**Background**

Shoe factories cut uppers from knitted blanks whose pattern is already in the cloth, so each blank must lie exactly where the cut will fall. They need a CO2 laser cutter for cloth that projects the cutting outlines onto its bed. The buyer runs the machines two shifts a day and repairs them with its own technicians. It provides a laser-controlled area and eyewear.

The maker is a sheet-metal and welding shop with a small machining section. It will build 200 a year.

**Goals**

- Cut an area of 1,600 x 1,000 mm at 600 mm/s, with at least 100 W of laser power.
- Show outlines over the whole area, within 3 mm of the cut.
- Let the operator lay blanks from the front without moving a cover, at a height of 750 to 950 mm.
- Take material up to 15 mm thick.
- Carry 25 kg spread over the bed under 1,000 Pa of suction, flat within 1 mm.
- Carry a 0.3 kg accessory on the cutting head.
- Let a technician clean the lens without realigning the beam, and change the laser source alone with hand tools.

**Constraints**

- Floor space 2.8 x 1.8 m, height 2.9 m.
- At most 450 kg, rolled into place on a level floor.
- 220 V single phase, 2,000 W for the machine. Wall circuits are 16 A each.
- Switched outlets for the buyer's chiller, fume blower and air pump, 8 A together.
- Connections: 150 mm fume hose, 6 mm bore water hose, 6 mm bore air hose.
- Laser off if the cooling water stops. Electrical equipment to IEC 60204-1.
- Selling price €9,000 or less.
- Tooling for the whole machine €10,000 or less. The maker's mills take work up to 600 mm long.

## Design

**What the cloth, the beam and the hall ask for**

- Bed: 1,000 Pa on 1.70 x 1.05 m is 1,785 N. With 250 N of load that makes 2,035 N.
- Motion: I want 600 mm/s within 40 mm, because uppers are small. That is 0.6² / (2 x 0.04) = 4.5 m/s².
- Power: the machine and the buyer's three units together exceed one 16 A circuit.

**Moving the beam over still cloth**

1. *The optics fly and the bed stands still.* A moving bed under a fixed beam would sweep 3.2 x 2.0 m, more than the floor space. Loose blanks would also shift.

2. *The laser tube stays at the rear.* A 130 W tube is 1,650 mm long and fits across the 2,300 mm cabinet. On the gantry it would add 3.5 kg, and water and a 40 kV lead would have to flex. Three mirrors carry the beam instead: one by the tube, one on the gantry's left end, one in the head. A 14 mm beam covers 14 / cos 45° = 20 mm of a tilted mirror, inside the 22 mm opening of its mount.

3. *The bed is open at the front.* A cover would cost a lift for every load. The price is an open beam, which the buyer's controlled area must contain.

**Keeping the rails true on a welded frame**

4. *The frame is welded from 40 x 40 x 2 mm S235 tube.* Under each Y rail lies a 60 x 40 x 5 mm tube, thick enough to tap M5.

5. *Each Y rail sits on an extruded bearer over five 2 mm shims.* Welding pulls the frame out of true, and the mills stop at 600 mm. Shims set the height, and 7 mm holes round M5 screws let the bearers be set parallel.

6. *The gantry beam is a hollow 6063 extrusion, 50 mm high.* Its 8 mm top wall takes the rail's M4 screws without milling. With EI = 2.25 x 10¹⁰ N mm² over 1,860 mm, the beam and rail sag 0.26 mm and a 1.3 kg carriage adds 0.08 mm. Steel box of 50 x 40 x 2 mm would be heavier, and its wall too thin for the threads.

7. *Profile rails of 15 mm guide both axes.* Even if one Y block carried the whole gantry of about 13 kg, that would be 128 N, against a rating of 11.4 kN.

**Driving both ends of the gantry together**

8. *One stepper drives both Y belts through a cross shaft.* Two motors would add a motor, driver and reducer, and could fall out of step. Both 12 mm shafts are 933 mm long, so they wind up alike: 112 N at 11.5 mm radius twists each by about 0.08 mm at the belt.

9. *The price rules out servos, and the load does not need them.* A 20:60 belt stage and a 24-tooth pulley give 24 mm a motor turn, so 600 mm/s is 1,500 rpm. I count on a third of holding torque there.

| Axis | Needed | Available |
|---|---|---|
| Y | 16 kg with rotor x 4.5 + 30 N friction = 102 N | 1.9 / 3 x 3 x 0.9 / 0.01146 = 149 N |
| X | 4 kg with rotor x 4.5 + 20 N friction = 38 N | 1.2 / 3 x 3 x 0.9 / 0.01146 = 94 N |

10. *The X belt pulls 41 mm outside its nearer bearing.* With the two 6001 bearings 40 mm apart, that one carries 81/40, or twice the pull: 286 N at the 141 N peak. Belt pretension adds to this, but a 6001 is rated for about 5 kN.

11. *X and Y share idler, tension and stop blocks, belt clamps and drive pulleys.* This shortens the buyer's spares list.

12. *The gantry stops 27 mm short of the tube housing.* Fingers need 25 mm there (ISO 13854).

**Holding cloth flat over suction**

13. *A bought honeycomb lies on 27 aluminium slats, 3 x 50 mm, 62 mm apart.* A middle slat carries 0.07 N/mm over 1,035 mm and sags 0.57 mm. The outermost carry up to 1.5 times as much and sag up to 0.86 mm, or 0.92 mm with the honeycomb's weight and their own. Notched steel bars hold the ends, and vertical slots level the bed to the rails.

14. *A welded hopper under the bed leads air to a 148 mm spigot and scrap to a drawer.* The cabinet's height leaves its slopes at only 17°, so scrap must be brushed down.

**Drawing the outline**

15. *The projector hangs on a portal bolted to the cabinet.* On the ceiling it would lose its calibration whenever the machine was moved. Its lens is 1.1 m above the bed. At a throw ratio of 0.6 the picture is 1.84 x 1.15 m, with pixels of 1.4 mm. Thick material catches the slanting light early, so the operator enters its thickness and the computer shifts the outline to match. It works between two calibrations, one on the bare bed and one on a 15 mm board.

**Lens and laser service**

16. *The lens sits in a tube that slides in a barrel on the head.* It focuses over 25 mm. With the nozzle off, it drops out with the lens still held, and no mirror is touched.

17. *The laser tube lies in two cradles under a lid on torque hinges.* Four screws free the caps. The caps seat metal to metal, so the screws cannot crush the glass.

**Power, stops and hoses**

18. *The electrical plate stands in the right-hand bay behind a drop-down door.* Both stop buttons, the key and the lid switch hold one contactor, which feeds the laser and motor supplies. A relay board also blocks the laser unless water flows.

19. *The outlets have their own inlet and 10 A breaker.* They could not share the machine's circuit.

20. *Drag chains carry the moving lines.* The right one takes the X motor and sensor cables, the left one the air hose. The 40 kV lead has its own conduit.

**Making**

- Tubes, straps and stem blocks: S235, sawn, drilled, MIG welded in a jig. The rail tubes' threads are cut after welding.
- Skins, doors, hood and hopper: DC01, 1.2 or 1.5 mm, laser cut and folded. At 200 a year this avoids press tools. Folds need an inside radius of about the sheet's thickness and relief at their ends.
- Slats, bearers and beam: 6063 extrusions, sawn and drilled. Their three dies are the main tooling.
- End plates, bearing housings and mirror mounts: 6061, milled, mostly in two set-ups, so features face two opposite sides. Cross holes are drilled in jigs.
- Barrel, lens tube and nozzle: turned 6061. Reducer shafts: C45. Threaded optic rings: brass.
- Bought: rails, motors, belts, bearings, laser tube, optics, supplies, controller, latches, castors, projector and monitor.

**Assembly**

1. Weld frame, hopper, skins and legs; coat; fit castors and feet.
2. Wire the electrical plate on the bench and screw it in.
3. Lay in slats and honeycomb.
4. Fit the Y reducer. Shim and align the bearers; fit rails, cross shafts and Y belts.
5. Fit gantry, carriage and head. Square the gantry before clamping the couplings.
6. Fit back panel, shelves, laser tube and hoses, then hood and lid.
7. Align the beam, bolt on the portal, hang the doors, close the bay and calibrate the projector on the bare bed and on a 15 mm board.

**Check against the brief**

| Target | Verdict |
|---|---|
| 1,600 x 1,000 mm | Met; the nozzle travels 1,600 x 1,000 mm over a bed of 1,700 x 1,050 mm |
| 600 mm/s with 0.3 kg on the head | To be tested; worked, Y has 149 N for the 102 N it needs, if the motor keeps a third of its holding torque |
| 100 W | Met; the tube is rated 130 W |
| Outlines within 3 mm everywhere | To be tested. The lens hangs almost over the area's rear edge, so the picture must be thrown forward. The posts slide up to 125 mm forward and 20 mm back. The front left corner lies furthest from the lens, 1.0 m forward and 0.87 m aside, which makes 1.3 m. Uncorrected, material of 15 mm would shift the outline there by 15 x 1.3 / 1.1 = 18 mm. With the computer's correction, a thickness entered 1 mm wrong leaves 1.2 mm, and with a pixel of 1.4 mm that makes 2.6 mm |
| Open front, 750 to 950 mm | Met, 850 mm |
| 15 mm material | Met; focus rises 22 mm |
| Flat within 1 mm under load | To be tested; worked value 0.92 mm |
| Lens cleaning | Met; the lens tube comes free of the barrel 8 mm above the bed, and the mirrors stay put |
| Source change by one person | To be tested; the beam is realigned afterwards |
| 2.8 x 1.8 x 2.9 m | Met: 2.53 x 1.57 x 2.60 m with monitor and handles, doors shut |
| 450 kg | 345 kg estimated, to be weighed. Three 150 kg castors can carry 450 kg |
| 2,000 W | To be tested, as is the current on low mains; worked, 1,350 laser + 270 motors + 90 controls + 285 projector and monitor = 1,995 W, which leaves almost no margin |
| Outlets, 8 A | Met, 10 A |
| Hose connections | Met: a 148 mm spigot for the 150 mm fume hose, and unions for 6 mm water and air hose |
| Laser off without water | Met by the relay board; to be proved on each machine |
| IEC 60204-1 | Missed until one switch cuts both inlets; the rest is to be tested |
| Two shifts a day | To be tested, above all the life of the belts, drag chains and laser tube |
| €9,000 and €10,000 tooling | Not costed; parts, labour and the three dies must be priced before release. Open-loop steppers, one Y motor, shared drive pieces and folded sheet serve them |

Weak spots. The second stays open; the other two are misses that must be put right before release:

- The beam and the nips at the end buffers are open to the operator. A clear acrylic cover along the gantry, which stops the laser's light but not the projector's, and a bellows from there to the tube housing must shield the beam as far as the head, their weight counted in the Y drive's sum. I have still to work out how the cover closes below and behind the beam, where the head joins its carriage, and how the bellows folds from 1,125 mm to 125 mm. Guards must keep fingers out of the nips. The ball blocks stop 1 mm short of the buffers, where fingers need 25 mm, and neither the beam nor the bearers have length to spare, so guards that fold or travel with the blocks have to be worked out.
- The steppers have no feedback, so a lost step shows only in the cut. Both motors need encoders, and drivers that read them, unless the buyer agrees to do without; it has still to be asked.
- The main switch does not cut the outlets' inlet, so both plugs must be pulled before the bay is opened. A lockable four-pole switch must cut both inlets, with the terminals ahead of it covered. Its place, within reach from outside, and the new runs of both supplies through the full bay have to be worked out.

The model still lacks all of these changes: the gantry cover, the bellows, the nip guards, the encoders with their drivers, and the four-pole switch with its covered terminals.

design.py (build123d, millimetres) builds the pieces and their assembly, and ends with product, the parts list, where each made piece names the folder of its shop programs. Its other words: bodies: what moves as one, the first standing still; joins: how the copies of a body hold; joints: a tree, each at 0 in the pose drawn; stops: copies that meet at the end of a range; loops: pins that close a linkage; couples: gears, screws, belts and cables; cables: drawn only; order: each copy with the way it comes from, and how far; show: about six seconds of the product at work; carries: the load of its use; yearly: how many are made in a year; spec: the ratings, loads, sizes and flows of such a product; drives: what moves each axis; tools: tool points with their payload. Part 1 of 6:

FILE: design.py
"""Open-bed CO2 cloth cutter, 1600 x 1000, with a projector on a portal."""

import math
from functools import cache

from build123d import *


# Cabinet: x from the middle, y from the front face, z from the floor
T = 1.5  # skins and doors; sheet is bent on an inside radius of its thickness unless another is given
BEND = 2 * T
RELIEF = 2  # slit at the end of a flange
DRAIN_XS = (-450, 450)
HALF = 1150
DEPTH = 1380
Z_BASE = 385
Z_DECK = 855
Z_TOP = 1170
X_SHOULDER = 855
R_SHOULDER = 140
LIP = 40
LIP_HOLES = [(14, 980), *[(875 + 110 * k, 1145) for k in range(4)]]
SMALL_LIP_HOLES = [(728 + 16 * k, 1138) for k in range(3)]
DECK_SEAM = (39, 40)  # between the front skin and the hopper's flange
Y_WALL = 1260
WALL_HOLES = [(-305, 1140), (0, 1112), (305, 1140), (45, 1010)]
BEAM_WINDOW = (70, 970, 1055)  # width, bottom, top
WALL_SCREWS = [(x, Y_WALL - 14) for x in (-600, -200, 200, 600)]
HOOD_FLANGE = 32
FLOATING = {4: 8, 5: 10}  # holes under large washers, where hood, back panel and cabinet meet
Y_LID = 1301
Y_BACK = 1515
LID_HALF = 1115
Z_LID, LID_T, LID_RETURN = 1100, 1.2, 16  # the lid's lower edge, sheet and lip
Z_LID_FITTINGS, LID_LATCH_XS = (Z_LID + Z_TOP) / 2, (-700, 700)
KEEPER, HOOK_SLOT = (12, 6), 3.5  # a tongue on the sill, and the slot in a latch's hook that takes it
HANDLE_XS, HANDLE_PITCH, HANDLE_HEIGHT, HANDLE_D = (-300, 300), 128, 45, 10
END_SCREWS = [(1500, 950), (1500, 1087)]
BACK_SCREWS = (-840, -280, 280, 840)
HINGE_XS = (-990, 0, 990)
HINGE_RISE, HINGE_LEAF = 8, 7
HINGE_PITCH = (36, 36)

# Frame
TUBE, TUBE_WALL, TUBE_R = 40, 2, 4
HEAVY, HEAVY_WALL, HEAVY_R = 60, 5, 6  # hot-finished section, thick enough to tap M5
Z_LOW = Z_BASE + T + TUBE / 2
Z_HIGH = Z_DECK - T - TUBE / 2
X_SIDE = HALF - T - TUBE / 2
Y_FRONT = T + TUBE / 2
Y_REAR = DEPTH - Y_FRONT
X_BAY = 940
X_FRONT_POST = 1070
SIDE_LENGTH = DEPTH - 2 * T
LONG_LENGTH = 2 * X_SIDE - TUBE
CROSS_LENGTH = SIDE_LENGTH - 2 * TUBE
UPRIGHT_LENGTH = Z_HIGH - Z_LOW - TUBE
HOOD_SCREWS = [(X_SIDE, y) for y in (150, 510, 870, 1230)]
RIVET_HOLE, RIVET_HEAD, RIVET_LENGTH, RIVET_RISE = {3: 5, 5: 7, 6: 9, 8: 11}, {3: 8, 5: 10, 6: 13, 8: 16}, {3: 7.5, 5: 12, 6: 14, 8: 16.5}, 1.5  # blind rivet nuts
X_PARTITION, X_PARTITION_SCREW = X_BAY - TUBE / 2 - RIVET_RISE, 909
LEG_TUBE_YS, LEG_TUBE_LENGTH = (220, 1130), X_SIDE - X_BAY - TUBE
PARTITION_T, PARTITION_SCREWS, PARTITION_FLANGE = 1.2, (-450, 0, 450), 18

# Legs
LEG_WIDTH = 100
X_LEG = HALF - BEND - LEG_WIDTH / 2
Z_SOLE = 115
SOLE_T = 3
Y_TOE = 43
R_HEEL = 36
R_NOSE = (Z_BASE - Z_SOLE - SOLE_T) / 2
CASTOR_YS = (130, 1130)
CASTOR_TURNS = (-90, 120)
CASTOR_D, CASTOR_TRAIL = 80, 30
FOOT_YS = (320, 1325)
FOOT_LIFT = 30
FOOT_HEIGHT = 159
SOLE_PAD = (LEG_WIDTH - 2 * T, 35, 16)

# Doors: length, height
DOOR_GAP = 2
DOOR_DEPTH = 21
DOOR_RETURN, RETURN_INSET = 18, 40  # they stiffen the front door's long edges
PIVOT = (12, 11)  # behind the face, above the lower edge
Z_DOOR = 448
FRONT_DOOR = (1704, 335)
SIDE_DOOR, Y_SIDE_DOOR = (1224, 345), 714
UPPER_DOOR, Y_UPPER_DOOR, Z_UPPER_DOOR, R_UPPER_DOOR = (1142, 212), 629, 905, 88
REAR_DOOR, X_REAR_DOOR = (700, FRONT_DOOR[1]), 500
VENT, VENT_PITCH, VENT_COUNT, VENT_RISE = (5, 35), (12, 44), (72, 3), 95
LATCH, LATCH_CUT, LATCH_SPINDLE = (92, 28), (84, 22), 28
LATCH_DROP, FRONT_LATCH_DROP = 53, 67
FRONT_LATCH_X, SIDE_LATCH_X = 647, 445
LUG_T, DOOR_PLAY, CAM_PLAY = 8, 1, 0.5
JAMB_DEPTH, JAMB_BOSS = 16, 9
STAY_PINS = [(0, 90), (19, 160)]  # on the door and on the jamb: behind the pivot and above it
STAY_T, STAY_WIDTH, STAY_PAD, STAY_PLAY = 4, 16, (17, 60), 0.4
STAY_WASHER, STAY_SPRING, STAY_SPRING_FREE = (16, 8.4, 1), (16, 8.5, 10), 11.5  # they brake each stay with about 75 N
PEG, PEG_ZS = (6, 16), (40, 172)  # in the rear edge of an upper door
REST_AT, REST_WIDTH, REST_T, REST_LEG = 45, 30, 3, 22  # under its front end
MAGNET, MAGNET_RISE = (12, 25), 14
UPPER_DOOR_SWING, UPPER_DOOR_DRAW = 1.5, 1220  # degrees outward, then forward
STAY_SHUT, STAY_OPEN = math.dist(*STAY_PINS), math.dist((-STAY_PINS[0][1], 0), STAY_PINS[1])
SHOULDER_SCREWS = {4: (5, 6, 8, 9, 4), 5: (6, 10, 9.5, 10, 4.5), 6: (8, 16, 11, 13, 5.5)}  # ISO 7379: shoulder, its length, thread length, head, its height

# Port strip and console
PORT_WINDOW = (22, 70, 488, 756)
PORT_T, PORT_RECESS = 2, 14
Y_PORT = (PORT_WINDOW[0] + PORT_WINDOW[1]) / 2
PORT_SCREWS = [(y, z) for y in (11, 83) for z in (510, 730)]
Z_MAIN_SWITCH, USB_ZS, SWITCH_ZS = 731, (695, 665), (618, 573, 528)
ROCKER_CUT = (22, 28.7)
CONSOLE_X = (X_SHOULDER + T, HALF - T)
CONSOLE_SLOPE, CONSOLE_ARC, CONSOLE_RIM = 45, 52, 6
CONSOLE_HALF = (R_SHOULDER - T) * math.sin(math.radians(CONSOLE_ARC / 2))
CONSOLE_RISE = (R_SHOULDER - T) * math.cos(math.radians(CONSOLE_ARC / 2)) + T
X_KEYPAD, KEYPAD, KEYPAD_CUT = 990, (186, 106), (172, 92)
STOP_BUTTONS = [(1116, -35), (1116, 35)]
BUTTON_HOLE = 22.3  # IEC 60947-5-1, 22 mm
KEY_AT, KNOB_AT = (948, 267), (1035, 267)
MONITOR_AT, MONITOR, MONITOR_LIFT = (1078, 815), (490, 316), 105

# Table
BED = (1700, 1050)
Y_BED = 610
Z_BED = 850
BED_PLAY = 2
BED_RIM = 10
HONEYCOMB_T = 20
CELL, CELL_WALL = 30, 1
X_WELL = BED[0] / 2 + BED_PLAY
WELL_LENGTH = BED[1] + 2 * BED_PLAY
Y_WELL = (Y_BED - WELL_LENGTH / 2, Y_BED + WELL_LENGTH / 2)
Y_BED_TUBE = Y_WELL[1] + T + TUBE / 2
DRIVE_TUBE_LENGTH = Y_REAR - Y_BED_TUBE - TUBE
BLADE = [(-1.5, 0), (1.5, 0), (1.5, 42), (0.5, 50), (-0.5, 50), (-1.5, 42)]  # they keep a covered bed flat under suction
BLADE_LENGTH = BED[1]
BLADE_XS = [62 * k for k in range(-13, 14)]
Z_BLADE = Z_BED - HONEYCOMB_T - BLADE[3][1]
FINGER_SLOT, FINGER_LINING, Y_FINGER_SLOT = (26, 90), 2, 195  # beside each side rim, outside the cutting area
FINGER_SLOTS = [(s * (BED[0] / 2 - BED_RIM - FINGER_SLOT[0] / 2), Y_FINGER_SLOT - Y_BED) for s in (-1, 1)]
FINGER_FRAME = [v + 2 * FINGER_LINING for v in FINGER_SLOT]
COMB_T, COMB_TOOTH, COMB_DEPTH, COMB_NOTCH = 3, 25, 35, 3.6
COMB_CORNER = (65, 22)  # cut off each lower corner, clear of the hopper's slope
COMB_SCREWS, COMB_TRAVEL, TABLE_PAD = [(x, -18) for x in (-775, -279, 279, 775)], 5, 30
HOPPER_T = 1.2
Z_KNEE, CHUTE = 760, (190, 560)  # where the hopper's slope begins and ends
TROUGH_HALF, Z_TROUGH, TROUGH_HEIGHT = 215, 474, 91.8
DRAWER, DRAWER_TRAVEL, DRAWER_LIFT = (412, 1045, 60), 700, 13  # at its stop it is lifted to come out
EAR_D, EAR_LENGTH, EAR_RISE = 10, 6, 50  # the heads of its two stop screws
Y_EAR = T + DRAWER_TRAVEL + EAR_D / 2
DUCT_D, Z_DUCT, DUCT_LENGTH = 148, 670, 295  # spigot for 150 hose

# Portal
CHANNEL_Y, CHANNEL_Z, CHANNEL_WIDTH, PORTAL_T = (847, 1465), (795, 870), 55, 4
CHANNEL_R = 5
CHANNEL_BOLTS, Z_CHANNEL_BOLT, CHANNEL_SLOT = (903, 1113, 1323), 826, 105
Y_POST, POST, POST_T, Z_POST_TOP = 1185, (50, 70), 3, 2600
X_POST = HALF + 2
Z_POST = CHANNEL_Z[1] + PORTAL_T
SHOE_LENGTH, SHOE_BOLT = 560, (28, 240)
GUSSET = (185, 162)
GUSSET_INSET = 4  # the upper door swings out behind it
POST_SLOTS, POST_SLOT, POST_SLOT_X = [1880 + 100 * k for k in range(7)], 66, 23
BAR, BAR_WALL, BAR_R, BAR_LENGTH, BAR_ZS, BAR_BOLT = (30, 70), 1.5, 3, 2384, (1980, 2180), 22
Y_BAR = Y_POST - POST[1] / 2 + POST_T  # the heads of its rivet nuts
X_PROJECTOR, Z_PROJECTOR, PROJECTOR = 10, 2080, (310, 250, 85)
PROJECTOR_PLATE = (320, 294, 3)
PLATE_BOLTS = [(x, z - Z_PROJECTOR) for x in (-130, 130) for z in BAR_ZS]
PROJECTOR_SCREWS, PROJECTOR_GAP = [(x, z) for x in (-100, 100) for z in (-45, 45)], 10

# Axes. Each guide has x along its rail toward the drive, from mid-travel, and z up from the rail's seat
X_TRAVEL, Y_TRAVEL = 1600, 1000
X_HEAD, Y_HEAD = -205, 630
LENS_AHEAD = 50  # of the X rail
Y_GANTRY = Y_HEAD + LENS_AHEAD
GANTRY_BEHIND, FINGER_GAP = 79, 27  # the gantry's rear edge stops this far from the tube wall (ISO 13854)
Y_MID = Y_WALL - FINGER_GAP - GANTRY_BEHIND - Y_TRAVEL / 2
X_RAIL = 930
RAIL, RAIL_PITCH, RAIL_SINK, RAIL_OVER = 15, 60, 5.3, 50  # profile rail 15
GUIDE_HEIGHT, GUIDE_PITCH = 28, 26  # its ball block
PLATE_T, PLATE_SINK = 8, 4.5  # end and carriage plates
BEARER, BEARER_FOOT, BEARER_SPAN = 30, (30, 7), (-648, 580)
SHIM_T, SHIM_WIDTH, BEARER_HOLE = 2, 30, 7  # the rails are levelled by changing shims, and clocked parallel in these holes
BEARER_SECTION = [(-BEARER_FOOT[0], SHIM_T), (-10, SHIM_T), (-10, 21), (10, 21), (10, SHIM_T), (BEARER_FOOT[0], SHIM_T), BEARER_FOOT, (BEARER / 2, BEARER_FOOT[1]),
                  (BEARER / 2, BEARER), (-BEARER / 2, BEARER), (-BEARER / 2, BEARER_FOOT[1]), (-BEARER_FOOT[0], BEARER_FOOT[1])]
BEARER_SCREWS = [(s, v) for s in range(-570, 560, 270) for v in (-21, 21)]
BEAM_HEIGHT, BEAM_HALF, BEAM_FOOT, BEAM_BACK = 50, 950, 5, 25
BEAM_SECTION = [(-27, 0), (37, 0), (37, BEAM_FOOT), (BEAM_BACK, BEAM_FOOT), (BEAM_BACK, BEAM_HEIGHT), (-15, BEAM_HEIGHT), (-15, BEAM_FOOT), (-27, BEAM_FOOT)]
BEAM_VOID = [(-11, 4), (21, 4), (21, 42), (-11, 42)]
BEAM_SCREWS = [(x, v) for x in (865, X_RAIL) for v in (-21, 31)]
Z_Y_RAIL = Z_DECK + BEARER
Z_BEAM = Z_Y_RAIL + GUIDE_HEIGHT + PLATE_T
Z_X_RAIL = Z_BEAM + BEAM_HEIGHT
END_PLATE = (850, 1104, -55, 40)
CARRIAGE = (-40, 40, -19, GANTRY_BEHIND)
STOP_GAP, STOP_T, STOP_HEIGHT, STOP_SCREW = 52, 15, 27, 8
BUFFER_RISE = 21
SENSOR_AT, SENSOR_REACH, SENSOR_LENGTH, SENSOR_GAP = 39, {"X": 43, "Y": 57}, 45, 1  # past the end of travel, out from its bracket's wall
BRACKET, BRACKET_T, BRACKET_SCREWS = (30, 22), 3, [(-9, -16), (9, -16)]
IDLER_BLOCK, IDLER_AXLE, IDLER_SCREWS = (76, 26), 58, (22, 42)
BLOCK_GRIP = 18  # metal under the screw heads of the idler, tension and stop blocks
TENSION_GAP, TENSION_RISE = 4, 7

# Belts and reducers: HTD 3M
PITCH, PITCH_LINE, BELT_T = 3, 0.38, 1.2
MOTOR_TEETH, WHEEL_TEETH, DRIVE_TEETH = 20, 60, 24
BELT_WIDTH, SHORT_BELT_WIDTH = 15, 9
BELT_OFFSET = 47
PULLEY_HUB, FLAT = 8, 0.5
TIP_R = {n: n * PITCH / (2 * math.pi) - PITCH_LINE for n in (MOTOR_TEETH, WHEEL_TEETH, DRIVE_TEETH)}
AXLE_RISE = GUIDE_HEIGHT - BELT_T - TIP_R[DRIVE_TEETH]
CENTRES = 69.35  # belt of 88 teeth
SHAFT_D, COLLAR_D, LEAD_IN = 12, 16, 0.5
BEARING_D, BEARING_W, BEARING_LIP = 28, 8, 4  # bearing 6001
BEARING_SEAT, JOURNAL = 27.99, 12.01  # M7 and k6
PEDESTAL, PEDESTAL_FOOT, PEDESTAL_SCREW, COVER_PITCH = 40, (68, 9), 28, 28
COVER_T, COVER_SCREWS = 2, [(s * COVER_PITCH / 2, s * COVER_PITCH / 2) for s in (-1, 1)]
REDUCER_FACE = BEARING_W + BEARING_LIP / 2
FOOT_SCREWS = [(-PEDESTAL_SCREW, 0), (PEDESTAL_SCREW, 0)]
X_BEARING_SPAN = 40  # the X belt pulls 41 beyond the nearer bearing, which so carries twice its load
X_SEAT, X_FOOT, X_FOOT_R = X_BEARING_SPAN + BEARING_W, 74, 6.5
X_FOOT_SCREWS = [(x, z) for x in (-31, 31) for z in (-34, 2)]
INNER_SPACER, OUTER_SPACER = (COLLAR_D, 12.2, X_BEARING_SPAN - BEARING_W), (BEARING_D - 0.2, BEARING_D - 4, X_BEARING_SPAN - BEARING_W)
MOTOR_PLATE_T = 5
MOTOR, MOTOR_PITCH, MOTOR_PILOT, MOTOR_SHAFT, MOTOR_SHAFT_LENGTH, MOTOR_FLAT = 57, 47.14, 38.1, 8, 21, 15  # NEMA 23
X_MOTOR_LENGTH, Y_MOTOR_LENGTH = 56, 76
DRIVE_START = BELT_OFFSET - BELT_WIDTH / 2 - 2
DRIVE_END = DRIVE_START + BELT_WIDTH + 4 + PULLEY_HUB
WHEEL_START = DRIVE_START - SHORT_BELT_WIDTH - 4.5 - PULLEY_HUB
FLAT_START, END_FLAT = DRIVE_START - PULLEY_HUB - 1, PULLEY_HUB + 2
X_REDUCER, Y_SHAFT, END_BEARING_OFFSET = 990, 1298, 15
Y_SHAFT_SPAN = (-45, 70)
X_Y_REDUCER = -sum(Y_SHAFT_SPAN) / 2
SHAFT_GAP = 4  # with the coupling slid aside, a new belt goes in between the shafts
X_COUPLING = Y_SHAFT_SPAN[1] + X_Y_REDUCER + SHAFT_GAP / 2
CROSS_SHAFT_LENGTH = X_RAIL + DRIVE_END - X_COUPLING - SHAFT_GAP / 2
IDLER_SPACER = (14, 8.5, DRIVE_START - 0.5 - BEARER / 2)
SHAFT_SPACER = (COLLAR_D, 12.2, WHEEL_START - REDUCER_FACE)
CLAMP, CLAMP_PITCH, Y_CLAMP = (36, 36, 8), (21, 25), -34
GROOVE_D, GROOVE_DEPTH, GROOVE_COUNT = 2, 1.3, 12
TONGUE, TONGUE_AT, TONGUE_END = 16, 23, DRIVE_START + BELT_WIDTH + 4.5  # a guard's tongue stands between the two runs of a belt
IDLER_TONGUE_AT = 16
GUARD_POSTS, GUARD_RISE = [(34, -26), (34, 26)], 15

# Drag chains
X_CHAIN, CHAIN_BEHIND, CHAIN_END, CHAIN_RISE = 1088, 68, 7, 11
Y_CHAIN_LENGTH, X_CHAIN_LENGTH = 760, 1020  # between the end links; at the end of travel the bend lies beyond the moving plate's edge
CHAIN_SCREWS = (17, 27)  # along the end link's tongue
X_CHAIN_SCREWS = [(CHAIN_END + u, CHAIN_BEHIND) for u in CHAIN_SCREWS]
TRAY, TRAY_SCREWS = (-840, 60), [(x, 31) for x in (-800, -520, -240, 40)]

# Optics
Z_LASER, X_LASER, Y_TUBE = 1020, -1060, 1430  # the first mirror's place
TUBE_D, TUBE_LENGTH, X_OUTPUT = 80, 1650, -1015
NIPPLES, ANODE_STUD = (100, TUBE_LENGTH - 100), 12
CRADLE_XS, CRADLE_T, PAD_T, CRADLE_SCREW, CRADLE_BOLT = (-620, 240), 16, 6, 53, (25, -65)
PAD_R, PAD_ARC = TUBE_D / 2 - 0.1 * PAD_T, 170  # 40 Shore A, squeezed 10% on the glass when the cap is down on the cradle
CRADLE_OFFSET = 22 + CRADLE_T / 2
SHELF, SHELF_T, SHELF_FOOT = (80, 135, Z_BEAM - Z_DECK), 3, (22, 38)  # its feet stand on the frame's rear tube
SHELF_SHIFT, SHELF_CLEAR = 12, 14  # to the right of what it carries; above the back panel's floor
SHELF_SCREWS = [(x, y) for x in (-53, 53) for y in (-10, 8)]
MIRROR_D, MIRROR_T, MIRROR_THREAD = 25, 3, 27
MIRROR_PLATE, MIRROR_BACK, MIRROR_GAP = 48, 9, 4
ADJUSTERS, SPRINGS = [(-17, -17), (17, -17), (-17, 17)], [(-5, -19), (-5, 19)]
SPRING_D, SPRING_WIRE, SPRING_FITTED, SPRING_FREE = 5.5, 0.7, 10, 13.5
RING = (16, 6, 2.5, 20.5)  # bore, length, pin holes and their distance
MIRROR_FRAME, MIRROR_WINDOW = (56, 60, 10), (48, 18)  # it passes a beam of 14 at 45 degrees
PILLAR_D, PILLAR_FLANGE, PILLAR_SCREW, PILLAR_SINK, PILLAR_BORES = 20, (44, 5), 16, 9, (6, 10)
PILLAR_HEIGHT = Z_LASER - MIRROR_FRAME[1] / 2 - Z_BEAM
PILLAR_OFFSET = (MIRROR_GAP + MIRROR_FRAME[2] / 2) * math.sin(math.radians(45))
PILLAR_GROOVE = (MIRROR_FRAME[2] + 0.1, 4)  # it holds the frame at 45 degrees to the foot's screws
PILLAR_TOP = PILLAR_HEIGHT + PILLAR_GROOVE[1]
SHELF_XS = [x + SHELF_SHIFT for x in (X_LASER + PILLAR_OFFSET, *[x - CRADLE_OFFSET for x in CRADLE_XS])]
SHELF_NUTS = [(-SHELF_SHIFT, Y_TUBE - PILLAR_OFFSET - Y_REAR + s * PILLAR_SCREW) for s in (-1, 1)]
SHELF_FIXINGS = [(x + u, Y_REAR + v) for x in SHELF_XS for u, v in SHELF_SCREWS]
HEAD_X, HEAD_HALF, HEAD_DROP, HEAD_PLATE_T = (-22, 18), 25, 45, 6
HEAD_SCREWS, HEAD_PLATE_SCREW = [(-13, -36), (9, -36)], 32
BEAM_BORE, BARREL_SEAT, SPRING_TAP, SLIDE_PLAY = 14, 10, 8, 0.06
BARREL_D, BARREL_LENGTH, BARREL_THREAD, BARREL_BORE, LOCK_DROP = 28, 43, 24, 20, 35
LENS_D, LENS_BORE, LENS_T, LENS_THREAD, CELL_D = 20, 20.2, 2, 22, 26
NOZZLE_LENGTH, NOZZLE_SPIGOT, LENS_SEAT, AIR_DROP = 28, 7.8, 15, 7
LENS_TAP, LENS_CONE, O_RING_GAP = 12.5, 1, 1.2
LENS_RING, LENS_RING_NOSE, LENS_RING_PINS = 4, 1.5, (1.6, 2, 17.5)  # its pin holes: size, depth and distance
NOZZLE_BODY, NOZZLE_TIP, ORIFICE, NOZZLE_BORES = 14, 6, 2.5, [(BEAM_BORE, 12), (6, 26)]  # the orifice is short, so that it passes the focused beam's cone
Z_CELL = Z_BED + 8 + NOZZLE_LENGTH  # the lens stands 51 above the bed
CELL_LENGTH, LENS_TUBE_LENGTH, FOCUS = 22, 74, (-3, 22)  # with the nozzle off, the tube drops out of the barrel 8 above the bed
Z_LOCK = Z_LASER - HEAD_DROP - LOCK_DROP
LOCK_FLAT, LOCK_SPAN = 9, (Z_LOCK - Z_CELL - FOCUS[1] - 2, Z_LOCK - Z_CELL - FOCUS[0] + 2)  # from the axis and along it
UNDERCUT = 0.75  # behind the fine threads

# Electrical bay: middle (y, z), then width, height and depth of each unit
STRAP, STRAP_YS = (30, 5), (125, 922, 1305)
STRAP_LENGTH = UPRIGHT_LENGTH + 50
PANEL, PANEL_T = (110, 1320, 448, 778), 2
PANEL_SCREWS = [(y, z) for y in STRAP_YS for z in (460, 766)]
X_PANEL = X_BAY + TUBE / 2 + STRAP[1] + PANEL_T
CONTROLLER_AT, CONTROLLER = (205, 655), (110, 160, 32)
DRIVER_ATS, DRIVER = [(320, 675), (390, 675)], (40, 120, 80)
LOGIC_AT, LOGIC_SUPPLY = (485, 665), (97, 129, 30)
POWER_AT, POWER_SUPPLY = (610, 625), (115, 215, 30)
COMPUTER_AT, COMPUTER = (805, 635), (180, 180, 36)
LASER_AT, LASER_SUPPLY = (1110, 620), (350, 243, 97)
BOARD_AT, BOARD, BOARD_PITCH, STANDOFF = (205, 525), (96, 56, 1.6), (86, 46), 10
BOARD_TERMINALS = [(u, -20) for u in (-32, -16, 0, 16, 32)]  # 24 V, flow switch, lid switch, laser supply, controller
DIN_AT, DIN_LENGTH = (400, 535), 240
Y_CONTACTOR, Y_TERMINALS = 330, 440
COIL_TERMINALS, COIL_HEIGHT = [(-10, 42), (10, 42)], 40  # A1, A2
BRANCH_YS, BRANCH, BRANCH_TERMINAL = (363, 381), (17.5, 80, 50), 32  # breakers for the outlets and for the controls
TRUNK_ATS, TRUNK = [(530, 466), (530, 763)], (760, 25, 40)
CONTROLLER_PLUGS = [(u, v) for u in (-42, 42) for v in (-50, 0, 50)]
DRIVER_PLUGS = [(8, -28), (8, 28)]
UNITS = [(CONTROLLER_AT, CONTROLLER), *[(at, DRIVER) for at in DRIVER_ATS], (LOGIC_AT, LOGIC_SUPPLY), (POWER_AT, POWER_SUPPLY), (COMPUTER_AT, COMPUTER), (LASER_AT, LASER_SUPPLY)]

# Rear services (x, z) and cable ways (x, y)
FAN_AT, FAN, FAN_PITCH = (1034, 730), 120, 105
INLET_ATS, INLET_CUT, INLET_PITCH = [(1065, 600), (1034, 640)], (33, 25), 44  # IEC 60320 C20: one for the machine, one for the outlets
INLET_SCREWS = [(x + s * INLET_PITCH / 2, z) for x, z in INLET_ATS for s in (-1, 1)]
INLET_TABS = [(-6.5, -4), (6.5, -4), (0, 4)]
BREAKER_AT = (995, 600)
OUTLET_ATS, OUTLET_CUT = [(x, 530) for x in (988, 1034, 1080)], (32.5, 24.8)  # IEC 60320 F
EARTH_AT, STRIP_EARTH, Y_DOOR_EARTH, X_BAY_EARTH = (1034, 465), (52, 643), 1235, 1050
DECK_EARTH, BACK_EARTH, WALL_EARTH, LID_EARTH = (700, 1325), (640, 1460), (780, 1100), (880, 1335)
AIR_AT, WATER_ATS = (-1034, 600), [(560, 900), (-740, 900)]
FLOW_AT = (-860, 1430)
X_LID_SWITCH = 850
GROMMET_HOLE = 25
CONSOLE_WAY, CHAIN_WAY, BAY_WAY, RISER_WAY, PORTAL_WAY = (1040, 62), (X_CHAIN, 790), (1078, 1320), (1092, 1282), (1125, 1282)
HV_WAY, RETURN_WAY = (1020, 1320), (985, 1320)
CONDUIT, Z_CONDUIT = (21.3, 15.8, 220), 760
SENSOR_WAY = (X_RAIL + BEARER / 2 + SENSOR_REACH["Y"], Y_MID + Y_TRAVEL / 2 + SENSOR_AT)
RIGHT_WAYS = [CONSOLE_WAY, CHAIN_WAY, BAY_WAY, HV_WAY, RISER_WAY, SENSOR_WAY, RETURN_WAY]

COARSE = {3: 0.5, 4: 0.7, 5: 0.8, 6: 1, 8: 1.25, 12: 1.75, 16: 2}
CLEAR = {3: 3.4, 4: 4.5, 5: 5.5, 6: 6.6, 8: 9}
CLINCH, STANDOFF_D, SINK = {3: 4.2, 4: 5.4, 5: 6.4, 6: 8.7}, 4.2, 9  # holes for clinch nuts and M3 standoffs; countersink for ISO 10642 M4
SIDES = (-1, 1)
WASHERS, LARGE_WASHERS = {5: (10, 5.3, 1), 6: (12, 6.4, 1.6)}, {4: (12, 4.3, 1.6), 5: (15, 5.3, 2)}  # ISO 7089, DIN 7349
RIGHT, LEFT, BACK, FORE, UP, DOWN = (1, 0, 0), (-1, 0, 0), (0, 1, 0), (0, -1, 0), (0, 0, 1), (0, 0, -1)
CUT = Mode.SUBTRACT


# Features

def plan(z=0, x0=0, y0=0):
    """A level plane whose point (x0, y0) lies over the piece's origin."""
    return Plane((-x0, -y0, z), x_dir=RIGHT, z_dir=UP)


def front_view(y=0, x0=0, z0=0):
    """A plane of x and z; it extrudes toward the front."""
    return Plane((-x0, y, -z0), x_dir=RIGHT, z_dir=FORE)


def side_view(x=0, y0=0, z0=0):
    """A plane of y and z; it extrudes toward the right."""
    return Plane((x, -y0, -z0), x_dir=BACK, z_dir=RIGHT)


def grid(du, dv, u=0, v=0):
    return [(u + a * du / 2, v + b * dv / 2) for a in (SIDES if du else (0,)) for b in (SIDES if dv else (0,))]


def rect(u0, u1, v0, v1, r=0, mode=Mode.ADD):
    with Locations(((u0 + u1) / 2, (v0 + v1) / 2)):
        if r:
            RectangleRounded(abs(u1 - u0), abs(v1 - v0), r, mode=mode)
        else:
            Rectangle(abs(u1 - u0), abs(v1 - v0), mode=mode)


def windows(size, points, mode=CUT):
    with Locations(*points):
        Rectangle(*size, mode=mode)


def holes(d, points, mode=CUT):
    with Locations(*points):
        Circle(d / 2, mode=mode)


def slots(travel, d, points, turn=0, mode=CUT):
    with Locations(*points):
        SlotCenterToCenter(travel, d, rotation=turn, mode=mode)


def outline(points, mode=Mode.ADD):
    area = sum(a[0] * b[1] - a[1] * b[0] for a, b in zip(points, [*points[1:], points[0]]))
    Polygon(*(points if area > 0 else points[::-1]), align=None, mode=mode)


def block(x0, x1, y0, y1, z0, z1, mode=Mode.ADD):
    with Locations(((x0 + x1) / 2, (y0 + y1) / 2, (z0 + z1) / 2)):
        Box(abs(x1 - x0), abs(y1 - y0), abs(z1 - z0), mode=mode)


def facing(point, way, x=None):
    return Plane(point, x_dir=x, z_dir=way).location


def rods(d, length, points, way=UP, mode=Mode.ADD):
    with Locations(*[facing(p, way) for p in points]):
        Cylinder(d / 2, length, align=(Align.CENTER, Align.CENTER, Align.MIN), mode=mode)


def bores(d, depth, points, way=DOWN):
    rods(d, depth, points, way, CUT)


def tapped(d, depth, points, way=DOWN, pitch=None):
    """Blind threads, with the core hole three pitches deeper."""
    pitch = pitch or COARSE[d]
    bores(d - pitch, depth + 3 * pitch, points, way)
    bores(d, depth, points, way)


def level(points, z):
    return [(x, y, z) for x, y in points]


def turned(profile, mode=Mode.ADD):
    """A profile of (radius, z) revolved about z."""
    with BuildSketch(Plane.XZ) as half:
        outline(profile)
    revolve(half.sketch, Axis.Z, mode=mode)


def hexagon(flats, z0, z1, mode=Mode.ADD):
    with BuildSketch(plan(z0)) as section:
        RegularPolygon(flats / 2, 6, major_radius=False)
    extrude(section.sketch, z1 - z0, mode=mode)


def folded(points, t=T, radius=None):
    """The section of a bent sheet: one face runs through the corner points, and the metal lies to its left."""
    inside = radius or t
    corners = [Vector(*p) for p in points]
    ways = [(b - a).normalized() for a, b in zip(corners, corners[1:])]
    lefts = [Vector(-w.Y, w.X) for w in ways]
    edges = [Edge.make_line(corners[k], corners[k] + lefts[k] * t) for k in (0, -1)]
    for shift in (0, t):
        last = corners[0] + lefts[0] * shift
        for corner, a, b, m, n in zip(corners[1:], ways, ways[1:], lefts, lefts[1:]):
            r = inside + t if a.cross(b).Z > 0 else -inside
            centre = corner + (m + n) * (r / (1 + m.dot(n)))
            arc = [centre - d * (r - shift) for d in (m, (m + n).normalized(), n)]
            edges += [Edge.make_line(last, arc[0]), Edge.make_three_point_arc(*arc)]
            last = arc[2]
        edges.append(Edge.make_line(last, corners[-1] + lefts[-1] * shift))
    add(Face(Wire.combine(edges)[0]))


def flange(plane, points, length, t=T, radius=None):
    with BuildSketch(plane) as section:
        folded(points, t, radius)
    extrude(section.sketch, length, dir=plane.z_dir)


def arch(u0, u1, v0, v1, r):
    """A rectangle whose upper corner at u0 is round."""
    with BuildSketch() as shape:
        rect(u0, u1, v0, v1)
        fillet(shape.vertices().sort_by_distance((u0, v1, 0))[0], r)
    return shape.sketch


def doorway(size, middle, bottom):
    rect(middle - size[0] / 2 - DOOR_GAP, middle + size[0] / 2 + DOOR_GAP, bottom - DOOR_GAP, bottom + size[1] + DOOR_GAP, mode=CUT)


def flange_notch(half, edge, way):
    """Room in a sheet's edge for a flange's bend, with a relief at each end."""
    rect(-half, half, edge - way * T, edge + way * BEND, mode=CUT)
    for s in SIDES:
        rect(s * half, s * (half + RELIEF), edge - way * T, edge + way * (BEND + T), mode=CUT)


def drains(y, z, toward):
    """Slits across a long bend, whose outer corner lies at y, z; they also let the wash run off before coating"""
    for x in DRAIN_XS:
        block(x - T / 2, x + T / 2, y, y + toward[0] * (BEND + 0.5), z, z + toward[1] * (BEND + 0.5), CUT)


# Frame: each tube lies along x about its middle

def box_tube(length, width=TUBE, height=TUBE, wall=TUBE_WALL, r=TUBE_R):
    with BuildSketch(side_view()) as section:
        RectangleRounded(width, height, r)
        RectangleRounded(width - 2 * wall, height - 2 * wall, r - wall, mode=CUT)
    extrude(section.sketch, length / 2, both=True)


def plain_tube(length):
    with BuildPart() as tube:
        box_tube(length)
        bores(CLEAR[4], 2 * TUBE_WALL, [(0, TUBE / 2, 0)], FORE)  # vent for welding
    return tube.part


@cache
def make_long_tube():
    return plain_tube(LONG_LENGTH)


@cache
def make_sill_tube():
    return plain_tube(SIDE_LENGTH)


@cache
def make_bay_tube():
    with BuildPart() as tube:
        box_tube(CROSS_LENGTH)
        bores(RIVET_HOLE[5], 2 * TUBE_WALL, [(x, TUBE / 2, 0) for x in PARTITION_SCREWS], FORE)
    return tube.part


@cache
def make_upright():
    return plain_tube(UPRIGHT_LENGTH)


@cache
def make_leg_tube():
    return plain_tube(LEG_TUBE_LENGTH)


def make_bed_tube():
    return plain_tube(2 * X_RAIL - HEAVY)


def make_rear_tube():
    with BuildPart() as tube:
        box_tube(LONG_LENGTH)
        bores(RIVET_HOLE[5], 2 * TUBE_WALL, [(x, TUBE / 2, 0) for x in BACK_SCREWS], FORE)
        bores(RIVET_HOLE[5], 2 * TUBE_WALL, [(x, y - Y_REAR, TUBE / 2) for x, y in SHELF_FIXINGS])
    return tube.part


def portal_tube(side):
    with BuildPart() as tube:
        box_tube(SIDE_LENGTH)
        bores(RIVET_HOLE[8], 2 * TUBE_WALL, [(y - DEPTH / 2, -side * TUBE / 2, Z_CHANNEL_BOLT - Z_HIGH) for y in CHANNEL_BOLTS], (0, side, 0))
        bores(RIVET_HOLE[5], 2 * TUBE_WALL, [(y - DEPTH / 2, 0, TUBE / 2) for _, y in HOOD_SCREWS])
    return tube.part


def make_left_portal_tube():
    return portal_tube(-1)


def make_right_portal_tube():
    return portal_tube(1)


@cache
def make_rail_tube():
    with BuildPart() as tube:
        box_tube(CROSS_LENGTH, HEAVY, TUBE, HEAVY_WALL, HEAVY_R)
        bores(5, 2 * HEAVY_WALL, [(Y_MID + s - DEPTH / 2, v, TUBE / 2) for s, v in BEARER_SCREWS])
        bores(5, 2 * HEAVY_WALL, level(grid(2 * PEDESTAL_SCREW, 2 * END_BEARING_OFFSET, Y_SHAFT - DEPTH / 2), TUBE / 2))
        bores(4, 2 * HEAVY_WALL, [(x, X_RAIL - X_PARTITION_SCREW, -TUBE / 2) for x in PARTITION_SCREWS], UP)
    return tube.part


def make_drive_tube():
    with BuildPart() as tube:
        box_tube(DRIVE_TUBE_LENGTH, HEAVY, TUBE, HEAVY_WALL, HEAVY_R)
        bores(5, 2 * HEAVY_WALL, level(grid(2 * PEDESTAL_SCREW, 0, Y_SHAFT - (Y_REAR + Y_BED_TUBE) / 2), TUBE / 2))
    return tube.part


@cache
def make_strap():
    with BuildPart() as strap:
        Box(STRAP_LENGTH, *STRAP)
        bores(5, STRAP[1], [(z - (Z_LOW + Z_HIGH) / 2, 0, STRAP[1] / 2) for _, z in PANEL_SCREWS[:2]])
    return strap.part


# Skins: the origin lies on the outer face, at the lower edge

def make_front_skin():
    with BuildPart() as skin:
        with BuildSketch(front_view(T, z0=Z_BASE)):
            rect(-HALF, HALF, Z_BASE, Z_DECK)
            flange_notch(X_WELL, Z_DECK, -1)
            doorway(FRONT_DOOR, 0, Z_DOOR)
        extrude(amount=T)
        flange(side_view(-X_WELL, z0=Z_BASE), [(DECK_SEAM[0], Z_DECK), (0, Z_DECK), (0, Z_DECK - 2 * BEND)], 2 * X_WELL)
    return skin.part


def make_rear_skin():
    with BuildPart() as skin:
        with BuildSketch(front_view(z0=Z_BASE)):
            rect(-HALF, HALF, Z_BASE, Z_DECK)
            flange_notch(X_WELL, Z_DECK, -1)
            for s in SIDES:
                doorway(REAR_DOOR, s * X_REAR_DOOR, Z_DOOR)
            holes(DUCT_D + 0.2, [(0, Z_DUCT)])
            holes(RIVET_HEAD[5] + 1, [(x, Z_HIGH) for x in BACK_SCREWS])
            holes(CLEAR[6], [EARTH_AT])
            holes(12.3, [BREAKER_AT, AIR_AT])
            holes(CLEAR[4], grid(FAN_PITCH, FAN_PITCH, *FAN_AT))
            slots(84, 4, [(FAN_AT[0], FAN_AT[1] + 7 * k) for k in range(-6, 7)])
            windows(INLET_CUT, INLET_ATS)
            holes(CLINCH[3], INLET_SCREWS)
            windows(OUTLET_CUT, OUTLET_ATS)
        extrude(amount=T)
        flange(side_view(-X_WELL, DEPTH, Z_BASE), [(DEPTH, Z_DECK - 2 * BEND), (DEPTH, Z_DECK), (Y_WELL[1], Z_DECK)], 2 * X_WELL)
        bores(CLINCH[4], T, [(x, y - DEPTH, Z_DECK - Z_BASE) for x, y in WALL_SCREWS])
        bores(7, T, level(grid(0, 2 * PEDESTAL_SCREW, X_Y_REDUCER, Y_SHAFT - DEPTH), Z_DECK - Z_BASE))
        bores(RIVET_HEAD[5] + 1, T, [(x, y - DEPTH, Z_DECK - Z_BASE) for x, y in SHELF_FIXINGS if abs(x) < X_WELL])
    return skin.part


def side_skin(ways, ports, rivets=()):
    """A side wall with the deck above and the bay's floor below."""
    with BuildPart() as skin:
        flange(front_view(DEPTH - T, HALF, Z_BASE), [(X_BAY - TUBE / 2, Z_BASE), (HALF, Z_BASE), (HALF, Z_DECK), (X_WELL, Z_DECK)], SIDE_LENGTH)
        with BuildSketch(side_view(-T, z0=Z_BASE)):
            windows([v + 2 * DOOR_GAP for v in SIDE_DOOR], [(Y_SIDE_DOOR, Z_DOOR + SIDE_DOOR[1] / 2)], Mode.ADD)
            holes(RIVET_HEAD[8] + 1, [(y, Z_CHANNEL_BOLT) for y in CHANNEL_BOLTS], Mode.ADD)
            if ports:
                rect(*PORT_WINDOW)
                holes(CLEAR[4], PORT_SCREWS, Mode.ADD)
        extrude(amount=T, mode=CUT)
        with BuildSketch(plan(Z_DECK - Z_BASE - T, HALF)):
            holes(RIVET_HEAD[5] + 1, [*HOOD_SCREWS, *rivets], Mode.ADD)
            holes(7, [(X_RAIL + v, Y_MID + s) for s, v in BEARER_SCREWS] + grid(0, 2 * PEDESTAL_SCREW, X_RAIL + END_BEARING_OFFSET, Y_SHAFT), Mode.ADD)
            holes(RIVET_HOLE[3], [(X_CHAIN, Y_MID + CHAIN_END + u) for u in CHAIN_SCREWS], Mode.ADD)
            holes(GROMMET_HOLE, ways, Mode.ADD)
        extrude(amount=T, mode=CUT)
    return skin.part


def make_right_skin():
    return side_skin(RIGHT_WAYS, True)


def make_left_skin():
    return mirror(side_skin([CHAIN_WAY], False, [(-x, y) for x, y in SHELF_FIXINGS if x < -X_WELL]), Plane.YZ)


def make_port_strip():
    y0, y1, z0, z1 = PORT_WINDOW
    with BuildPart() as strip:
        flange(plan(-6), [(-T, 3), (-T, y0), (-PORT_RECESS, y0), (-PORT_RECESS, y1), (-T, y1), (-T, y1 + 21)], z1 - z0 + 12, PORT_T)
        with BuildSketch(side_view(z0=z0)):
            windows(ROCKER_CUT, [(Y_PORT, z) for z in (Z_MAIN_SWITCH, *SWITCH_ZS)], Mode.ADD)
            holes(16.3, [(Y_PORT, z) for z in USB_ZS], Mode.ADD)
            holes(CLINCH[4], PORT_SCREWS, Mode.ADD)
        extrude(amount=-PORT_RECESS - PORT_T, mode=CUT)
    return strip.part


# Legs

@cache
def make_leg_cheek():
    with BuildPart() as cheek:
        with BuildSketch(side_view(-T / 2, z0=Z_SOLE)) as shape:
            rect(Y_TOE, DEPTH, Z_SOLE, Z_BASE)
            fillet(shape.vertices().group_by(Axis.X)[-1].sort_by(Axis.Y)[0], R_HEEL)
            holes(2 * (R_NOSE - T), [(Y_TOE, Z_BASE - R_NOSE)])
        extrude(amount=T)
    return cheek.part


@cache
def make_leg_nose():
    with BuildPart() as nose:
        with BuildSketch(side_view()):
            Circle(R_NOSE)
            Circle(R_NOSE - T, mode=CUT)
            rect(-2 * R_NOSE, 0, -2 * R_NOSE, 2 * R_NOSE, mode=CUT)
        extrude(amount=LEG_WIDTH / 2 - T, both=True)
    return nose.part


@cache
def make_leg_sole():
    with BuildPart() as sole:
        with BuildSketch(side_view(z0=Z_SOLE)):
            folded([(Y_TOE, Z_SOLE), (DEPTH, Z_SOLE), (DEPTH, Z_BASE)], SOLE_T, R_HEEL - SOLE_T)
        extrude(amount=LEG_WIDTH / 2 - T, both=True)
        bores(13, SOLE_T, [(0, y, SOLE_T) for y in CASTOR_YS])
        bores(17, SOLE_T, [(0, y, SOLE_T) for y in FOOT_YS])
    return sole.part


def sole_pad(thread):
    """It takes a stem's load across to both cheeks"""
    with BuildPart() as pad:
        Box(*SOLE_PAD)
        bores(thread, SOLE_PAD[2], [(0, 0, SOLE_PAD[2] / 2)])
    return pad.part


@cache
def make_castor_block():
    return sole_pad(12)


@cache
def make_foot_block():
    return sole_pad(16)


# Doors: x along the lower edge from its middle, y inward

def door(size, latches, drop=LATCH_DROP, corner=0, vents=False):
    half, height = size[0] / 2, size[1]
    short = BEND + 0.5
    with BuildPart() as leaf:
        with BuildSketch(front_view(T)):
            rect(BEND - half, half - BEND, BEND, height - BEND)
            if corner:
                rect(-half, corner - half, height - corner, height, mode=CUT)
                add(arch(-half, corner - half + 1, height - corner - 1, height, corner))
            windows(LATCH_CUT, [(x, height - drop) for x in latches])
            if vents:
                with Locations((0, VENT_RISE)), GridLocations(*VENT_PITCH, *VENT_COUNT):
                    SlotOverall(VENT[1], VENT[0], rotation=90, mode=CUT)
        extrude(amount=T)
        start = corner + 1 + RELIEF if corner else short
        flange(side_view(short - half), [(0, 2 * BEND), (0, 0), (DOOR_DEPTH, 0)], 2 * (half - short))
        flange(side_view(start - half), [(DOOR_DEPTH, height), (0, height), (0, height - 2 * BEND)], 2 * half - short - start)
        flange(plan(short), [(-half, DOOR_DEPTH), (-half, 0), (2 * BEND - half, 0)], height - short - start)
        flange(plan(short), [(half - 2 * BEND, 0), (half, 0), (half, DOOR_DEPTH)], height - 2 * short)
        if size == FRONT_DOOR:
            reach = half - RETURN_INSET
            block(-reach - RELIEF, reach + RELIEF, DOOR_DEPTH - BEND - T, DOOR_DEPTH, 0, height, CUT)
            flange(side_view(-reach), [(DOOR_DEPTH - 2 * BEND, 0), (DOOR_DEPTH, 0), (DOOR_DEPTH, DOOR_RETURN)], 2 * reach)
            flange(side_view(-reach), [(DOOR_DEPTH, height - DOOR_RETURN), (DOOR_DEPTH, height), (DOOR_DEPTH - 2 * BEND, height)], 2 * reach)
            for y, inward in ((0, 1), (DOOR_DEPTH, -1)):
                drains(y, 0, (inward, 1))
                drains(y, height, (inward, -1))
        if corner:  # for the pegs
            bores(CLEAR[6], T, [(half, PIVOT[0], z) for z in PEG_ZS], LEFT)
        else:  # for the pivots, and room for the stay screws' tips
            bores(CLEAR[6], 2 * half, [(half, *PIVOT)], LEFT)
            bores(CLEAR[5], 2 * half, [(half, PIVOT[0], PIVOT[1] + STAY_PINS[0][1])], LEFT)
    return leaf.part


def make_front_door():
    return door(FRONT_DOOR, (-FRONT_LATCH_X, FRONT_LATCH_X), FRONT_LATCH_DROP)


@cache
def make_side_door():
    return door(SIDE_DOOR, (-SIDE_LATCH_X, SIDE_LATCH_X), vents=True)


@cache
def make_rear_door():
    return door(REAR_DOOR, (0,))


@cache
def make_right_upper_door():
    return door(UPPER_DOOR, (0,), corner=R_UPPER_DOOR)


def make_left_upper_door():
    return mirror(make_right_upper_door(), Plane.YZ)


@cache
def make_pivot_lug():
    with BuildPart() as lug:
        with BuildSketch(side_view()):
            outline([(T - PIVOT[0], -18), (10, -8), (10, 8), (T - PIVOT[0], 18)])
            holes(PEG[0], [(0, 0)])
        extrude(amount=LUG_T / 2, both=True)
    return lug.part


@cache
def make_door_rest():
    """It carries the front end of an upper door, and the magnet that draws it shut"""
    front, back = T + REST_T, T + MAGNET[1] + REST_T
    with BuildPart() as rest:
        flange(side_view(-REST_WIDTH / 2), [(front, -REST_LEG), (front, -REST_T), (back, -REST_T), (back, REST_LEG)], REST_WIDTH, REST_T)
        bores(CLEAR[4], REST_T, [(0, back, MAGNET_RISE)], FORE)
    return rest.part


@cache
def make_door_jamb():
    """It stands between the frame's tubes and carries the pivot and the stay's pin"""
    face, foot = T - PIVOT[0], Z_LOW + TUBE / 2 - Z_DOOR - PIVOT[1]
    edge = JAMB_DEPTH - PIVOT[0]
    bosses = [point for y, z in ((0, 0), STAY_PINS[1]) for point in ((edge, z - y - 12), (y + JAMB_BOSS, z - 7), (y + JAMB_BOSS, z + 7), (edge, z + y + 12))]
    with BuildPart() as jamb:
        with BuildSketch(side_view()):
            outline([(face, foot), (edge, foot), *bosses, (edge, foot + UPRIGHT_LENGTH), (face, foot + UPRIGHT_LENGTH)])
            holes(5, [(0, 0)])
            holes(6, STAY_PINS[1:])
        extrude(amount=LUG_T / 2, both=True)
    return jamb.part


@cache
def make_stay_lug():
    with BuildPart() as lug:
        with BuildSketch(side_view()):
            rect(DOOR_DEPTH - PIVOT[0] - STAY_PAD[0], DOOR_DEPTH - PIVOT[0], -STAY_PAD[1] / 2, STAY_PAD[1] / 2, r=2)
            holes(4, [(0, 0)])
        extrude(amount=LUG_T / 2, both=True)
    return lug.part


@cache
def make_door_stay():
    """The end of its slot holds the open door level"""
    with BuildPart() as stay:
        with BuildSketch():
            slots(STAY_OPEN, STAY_WIDTH, [(STAY_OPEN / 2, 0)], mode=Mode.ADD)
            holes(SHOULDER_SCREWS[4][0] + STAY_PLAY, [(0, 0)])
            start, end = STAY_SHUT - 3, STAY_OPEN - STAY_PLAY / 2
            slots(end - start, SHOULDER_SCREWS[6][0] + STAY_PLAY, [((start + end) / 2, 0)])
        extrude(amount=STAY_T / 2, both=True)
    return stay.part


@cache
def make_striker():
    """The door shuts against its lip, and the latch's cam turns behind it"""
    with BuildPart() as striker:
        flange(side_view(-20), [(T, 18), (T, 3), (DOOR_DEPTH, 3), (DOOR_DEPTH, -12)], 40)
    return striker.part


# Hood: two shoulders and the tube housing, welded as one

def make_right_cheek():
    with BuildPart() as cheek:
        with BuildSketch(side_view(-T, z0=Z_DECK)):
            add(arch(0, Y_BACK, Z_DECK, Z_TOP, R_SHOULDER))
            with Locations((Y_WALL / 2, 0)):
                flange_notch(Y_WALL / 2 - 10, Z_DECK, 1)
            reach = UPPER_DOOR[0] / 2 + DOOR_GAP
            add(arch(Y_UPPER_DOOR - reach, Y_UPPER_DOOR + reach, Z_UPPER_DOOR - DOOR_GAP, Z_UPPER_DOOR + UPPER_DOOR[1] + DOOR_GAP, R_UPPER_DOOR + DOOR_GAP), mode=CUT)
            holes(FLOATING[4], END_SCREWS)
        extrude(amount=T)
        flange(front_view(Y_WALL - 10), [(-HOOD_FLANGE, 0), (0, 0), (0, 2 * BEND)], Y_WALL - 20)
        bores(FLOATING[5], T, [(x - HALF, y, T) for x, y in HOOD_SCREWS])
    return cheek.part


def make_left_cheek():
    return mirror(make_right_cheek(), Plane.YZ)

def shoulder_skin(cut=0):
    """Top and round front; cut 1 leaves what lies above the console, and -1 what lies below it."""
    with BuildSketch(side_view(CONSOLE_X[0] - HALF, z0=Z_DECK)) as section:
        folded([(Y_BACK - T, Z_TOP), (0, Z_TOP), (0, Z_DECK)], T, R_SHOULDER - T)
        if cut:
            with Locations(Pos(R_SHOULDER, Z_TOP - R_SHOULDER) * Rot(0, 0, -CONSOLE_SLOPE - cut * CONSOLE_ARC / 2)):
                rect(-DEPTH, DEPTH, 0, -cut * DEPTH, mode=CUT)
    extrude(section.sketch, CONSOLE_X[1] - CONSOLE_X[0], dir=RIGHT)


def make_console_apron():
    with BuildPart() as apron:
        shoulder_skin(-1)
    return apron.part


def shoulder_top(console):
    with BuildPart() as top:
        shoulder_skin(1 if console else 0)
        with BuildSketch(plan(Z_TOP - Z_DECK - T, HALF)):
            rect(X_SHOULDER, LID_HALF + DOOR_GAP, Y_LID - 1, Y_BACK)
            holes(CLINCH[6], grid(HINGE_PITCH[0], 0, HINGE_XS[2], Y_LID - HINGE_PITCH[1] / 2), Mode.ADD)
            if console:
                holes(BUTTON_HOLE, [KEY_AT, KNOB_AT], Mode.ADD)
                holes(GROMMET_HOLE, [PORTAL_WAY], Mode.ADD)
        extrude(amount=T, mode=CUT)
    return top.part


def make_right_shoulder():
    return shoulder_top(True)


def make_left_shoulder():
    return mirror(shoulder_top(False), Plane.YZ)


@cache
def make_shoulder_lip():
    with BuildPart() as lip:
        with BuildSketch(side_view(-T / 2, z0=Z_DECK)):
            add(arch(0, Y_WALL, Z_DECK, Z_TOP, R_SHOULDER))
            add(arch(LIP, Y_BACK, Z_BASE, Z_TOP - LIP, R_SHOULDER - LIP), mode=CUT)
            holes(CLEAR[8], LIP_HOLES)
            holes(CLEAR[6], SMALL_LIP_HOLES)
        extrude(amount=T)
    return lip.part


def make_console_plate():
    with BuildPart() as plate:
        with BuildSketch(plan(-T, X_KEYPAD)):
            rect(*CONSOLE_X, -CONSOLE_HALF, CONSOLE_HALF)
            windows(KEYPAD_CUT, [(X_KEYPAD, 0)])
            holes(BUTTON_HOLE, STOP_BUTTONS)
        extrude(amount=T)
    return plate.part


@cache
def make_console_end():
    with BuildPart() as end:
        with BuildSketch(side_view(-CONSOLE_RIM / 2, z0=CONSOLE_RISE)):
            Circle(R_SHOULDER)
            rect(3 - CONSOLE_HALF, CONSOLE_HALF - 3, CONSOLE_RISE, 2 * R_SHOULDER, mode=Mode.INTERSECT)
        extrude(amount=CONSOLE_RIM)
    return end.part


def make_tube_wall():
    with BuildPart() as wall:
        with BuildSketch(front_view(T, z0=Z_DECK)):
            rect(T - HALF, HALF - T, Z_DECK, Z_TOP - T)
            flange_notch(X_SHOULDER + T, Z_TOP, -1)
            flange_notch(X_WELL, Z_DECK, 1)
            rect(X_LASER - BEAM_WINDOW[0] / 2, X_LASER + BEAM_WINDOW[0] / 2, *BEAM_WINDOW[1:], r=4, mode=CUT)
            for s in SIDES:  # ways for the Y belts
                rect(s * (X_RAIL - 12), s * (X_RAIL + DRIVE_END), Z_BASE, Z_BEAM + 6, mode=CUT)
            holes(11, WALL_HOLES)
        extrude(amount=T)
        flange(side_view(-X_SHOULDER - T, Y_WALL, Z_DECK), [(Y_LID - 1, Z_TOP), (Y_WALL, Z_TOP), (Y_WALL, Z_TOP - 2 * BEND)], 2 * (X_SHOULDER + T))
        flange(side_view(-X_WELL), [(-24, 0), (T, 0), (T, 2 * BEND)], 2 * X_WELL)
        drains(T, 0, (-1, 1))
        drains(0, Z_TOP - Z_DECK, (1, -1))
        bores(FLOATING[4], T, [(x, y - Y_WALL, T) for x, y in WALL_SCREWS])
        bores(CLINCH[6], T, level(grid(HINGE_PITCH[0], 0, 0, Y_LID - Y_WALL - HINGE_PITCH[1] / 2), Z_TOP - Z_DECK))
    return wall.part


def make_back_panel():
    """The back and the overhanging floor of the tube housing"""
    edge, sill = HALF - T, LID_HALF - RELIEF
    with BuildPart() as panel:
        flange(side_view(BEND - edge, Y_BACK, Z_DECK), [(DEPTH + T, Z_HIGH - 12), (DEPTH + T, Z_DECK - T), (Y_BACK, Z_DECK - T), (Y_BACK, Z_TOP)], 2 * (edge - BEND))
        with BuildSketch(front_view(z0=Z_DECK)):
            rect(-LID_HALF - DOOR_GAP, LID_HALF + DOOR_GAP, Z_LID - BEND - T, Z_TOP)
            holes(12.3, WATER_ATS, Mode.ADD)
            holes(CLEAR[4], grid(20, 0, X_LID_SWITCH, Z_LID - 30), Mode.ADD)
        extrude(amount=T, mode=CUT)
        flange(side_view(-sill, z0=Z_DECK), [(0, Z_LID - 2 * BEND), (0, Z_LID), (-DOOR_DEPTH - T, Z_LID)], 2 * sill)
        with BuildSketch(plan(Z_LID - Z_DECK)):
            windows(KEEPER, [(x + LATCH_SPINDLE, -DOOR_DEPTH - T - KEEPER[1] / 2) for x in LID_LATCH_XS], Mode.ADD)
        extrude(amount=-T)
        flange(plan(10), [(edge, -26), (edge, 0), (edge - 2 * BEND, 0)], Z_TOP - Z_DECK - 14)
        flange(plan(10), [(2 * BEND - edge, 0), (-edge, 0), (-edge, -26)], Z_TOP - Z_DECK - 14)
        drains(DEPTH - Y_BACK, 0, (1, -1))
        drains(0, -T, (-1, 1))
        drains(0, Z_LID - Z_DECK, (-1, -1))
        bores(CLINCH[4], 2 * HALF, [(HALF, y - Y_BACK, z - Z_DECK) for y, z in END_SCREWS], LEFT)
        bores(FLOATING[5], T, [(x, DEPTH - Y_BACK, Z_HIGH - Z_DECK) for x in BACK_SCREWS], BACK)
        bores(7, T, [(X_LID_SWITCH, -T - 12, Z_LID - Z_DECK)])
        bores(CLINCH[4], T, level(grid(0, 44, FLOW_AT[0], FLOW_AT[1] - Y_BACK), 0))
    return panel.part


def make_tube_lid():
    with BuildPart() as lid:
        flange(side_view(-LID_HALF, Y_LID, Z_TOP), [(Y_BACK - LID_RETURN, Z_LID), (Y_BACK, Z_LID), (Y_BACK, Z_TOP), (Y_LID + 1, Z_TOP)], 2 * LID_HALF, LID_T)
        drains(Y_BACK - Y_LID, 0, (-1, -1))
        drains(Y_BACK - Y_LID, Z_LID - Z_TOP, (-1, 1))
        bores(CLINCH[6], LID_T, [p for x in HINGE_XS for p in level(grid(HINGE_PITCH[0], 0, x, HINGE_PITCH[1] / 2), 0)])
        with BuildSketch(front_view(Y_BACK - Y_LID, z0=Z_TOP)):
            windows(LATCH_CUT, [(x, Z_LID_FITTINGS) for x in LID_LATCH_XS], Mode.ADD)
            holes(CLEAR[5], [p for x in HANDLE_XS for p in grid(HANDLE_PITCH, 0, x, Z_LID_FITTINGS)], Mode.ADD)
        extrude(amount=LID_T, mode=CUT)
    return lid.part


# Suction hopper and table

@cache
def make_hopper_side():
    with BuildPart() as side:
        flange(front_view(WELL_LENGTH / 2, X_WELL, Z_DECK), [(X_WELL, Z_DECK - T), (X_WELL, Z_KNEE), CHUTE], WELL_LENGTH, HOPPER_T)
    return side.part
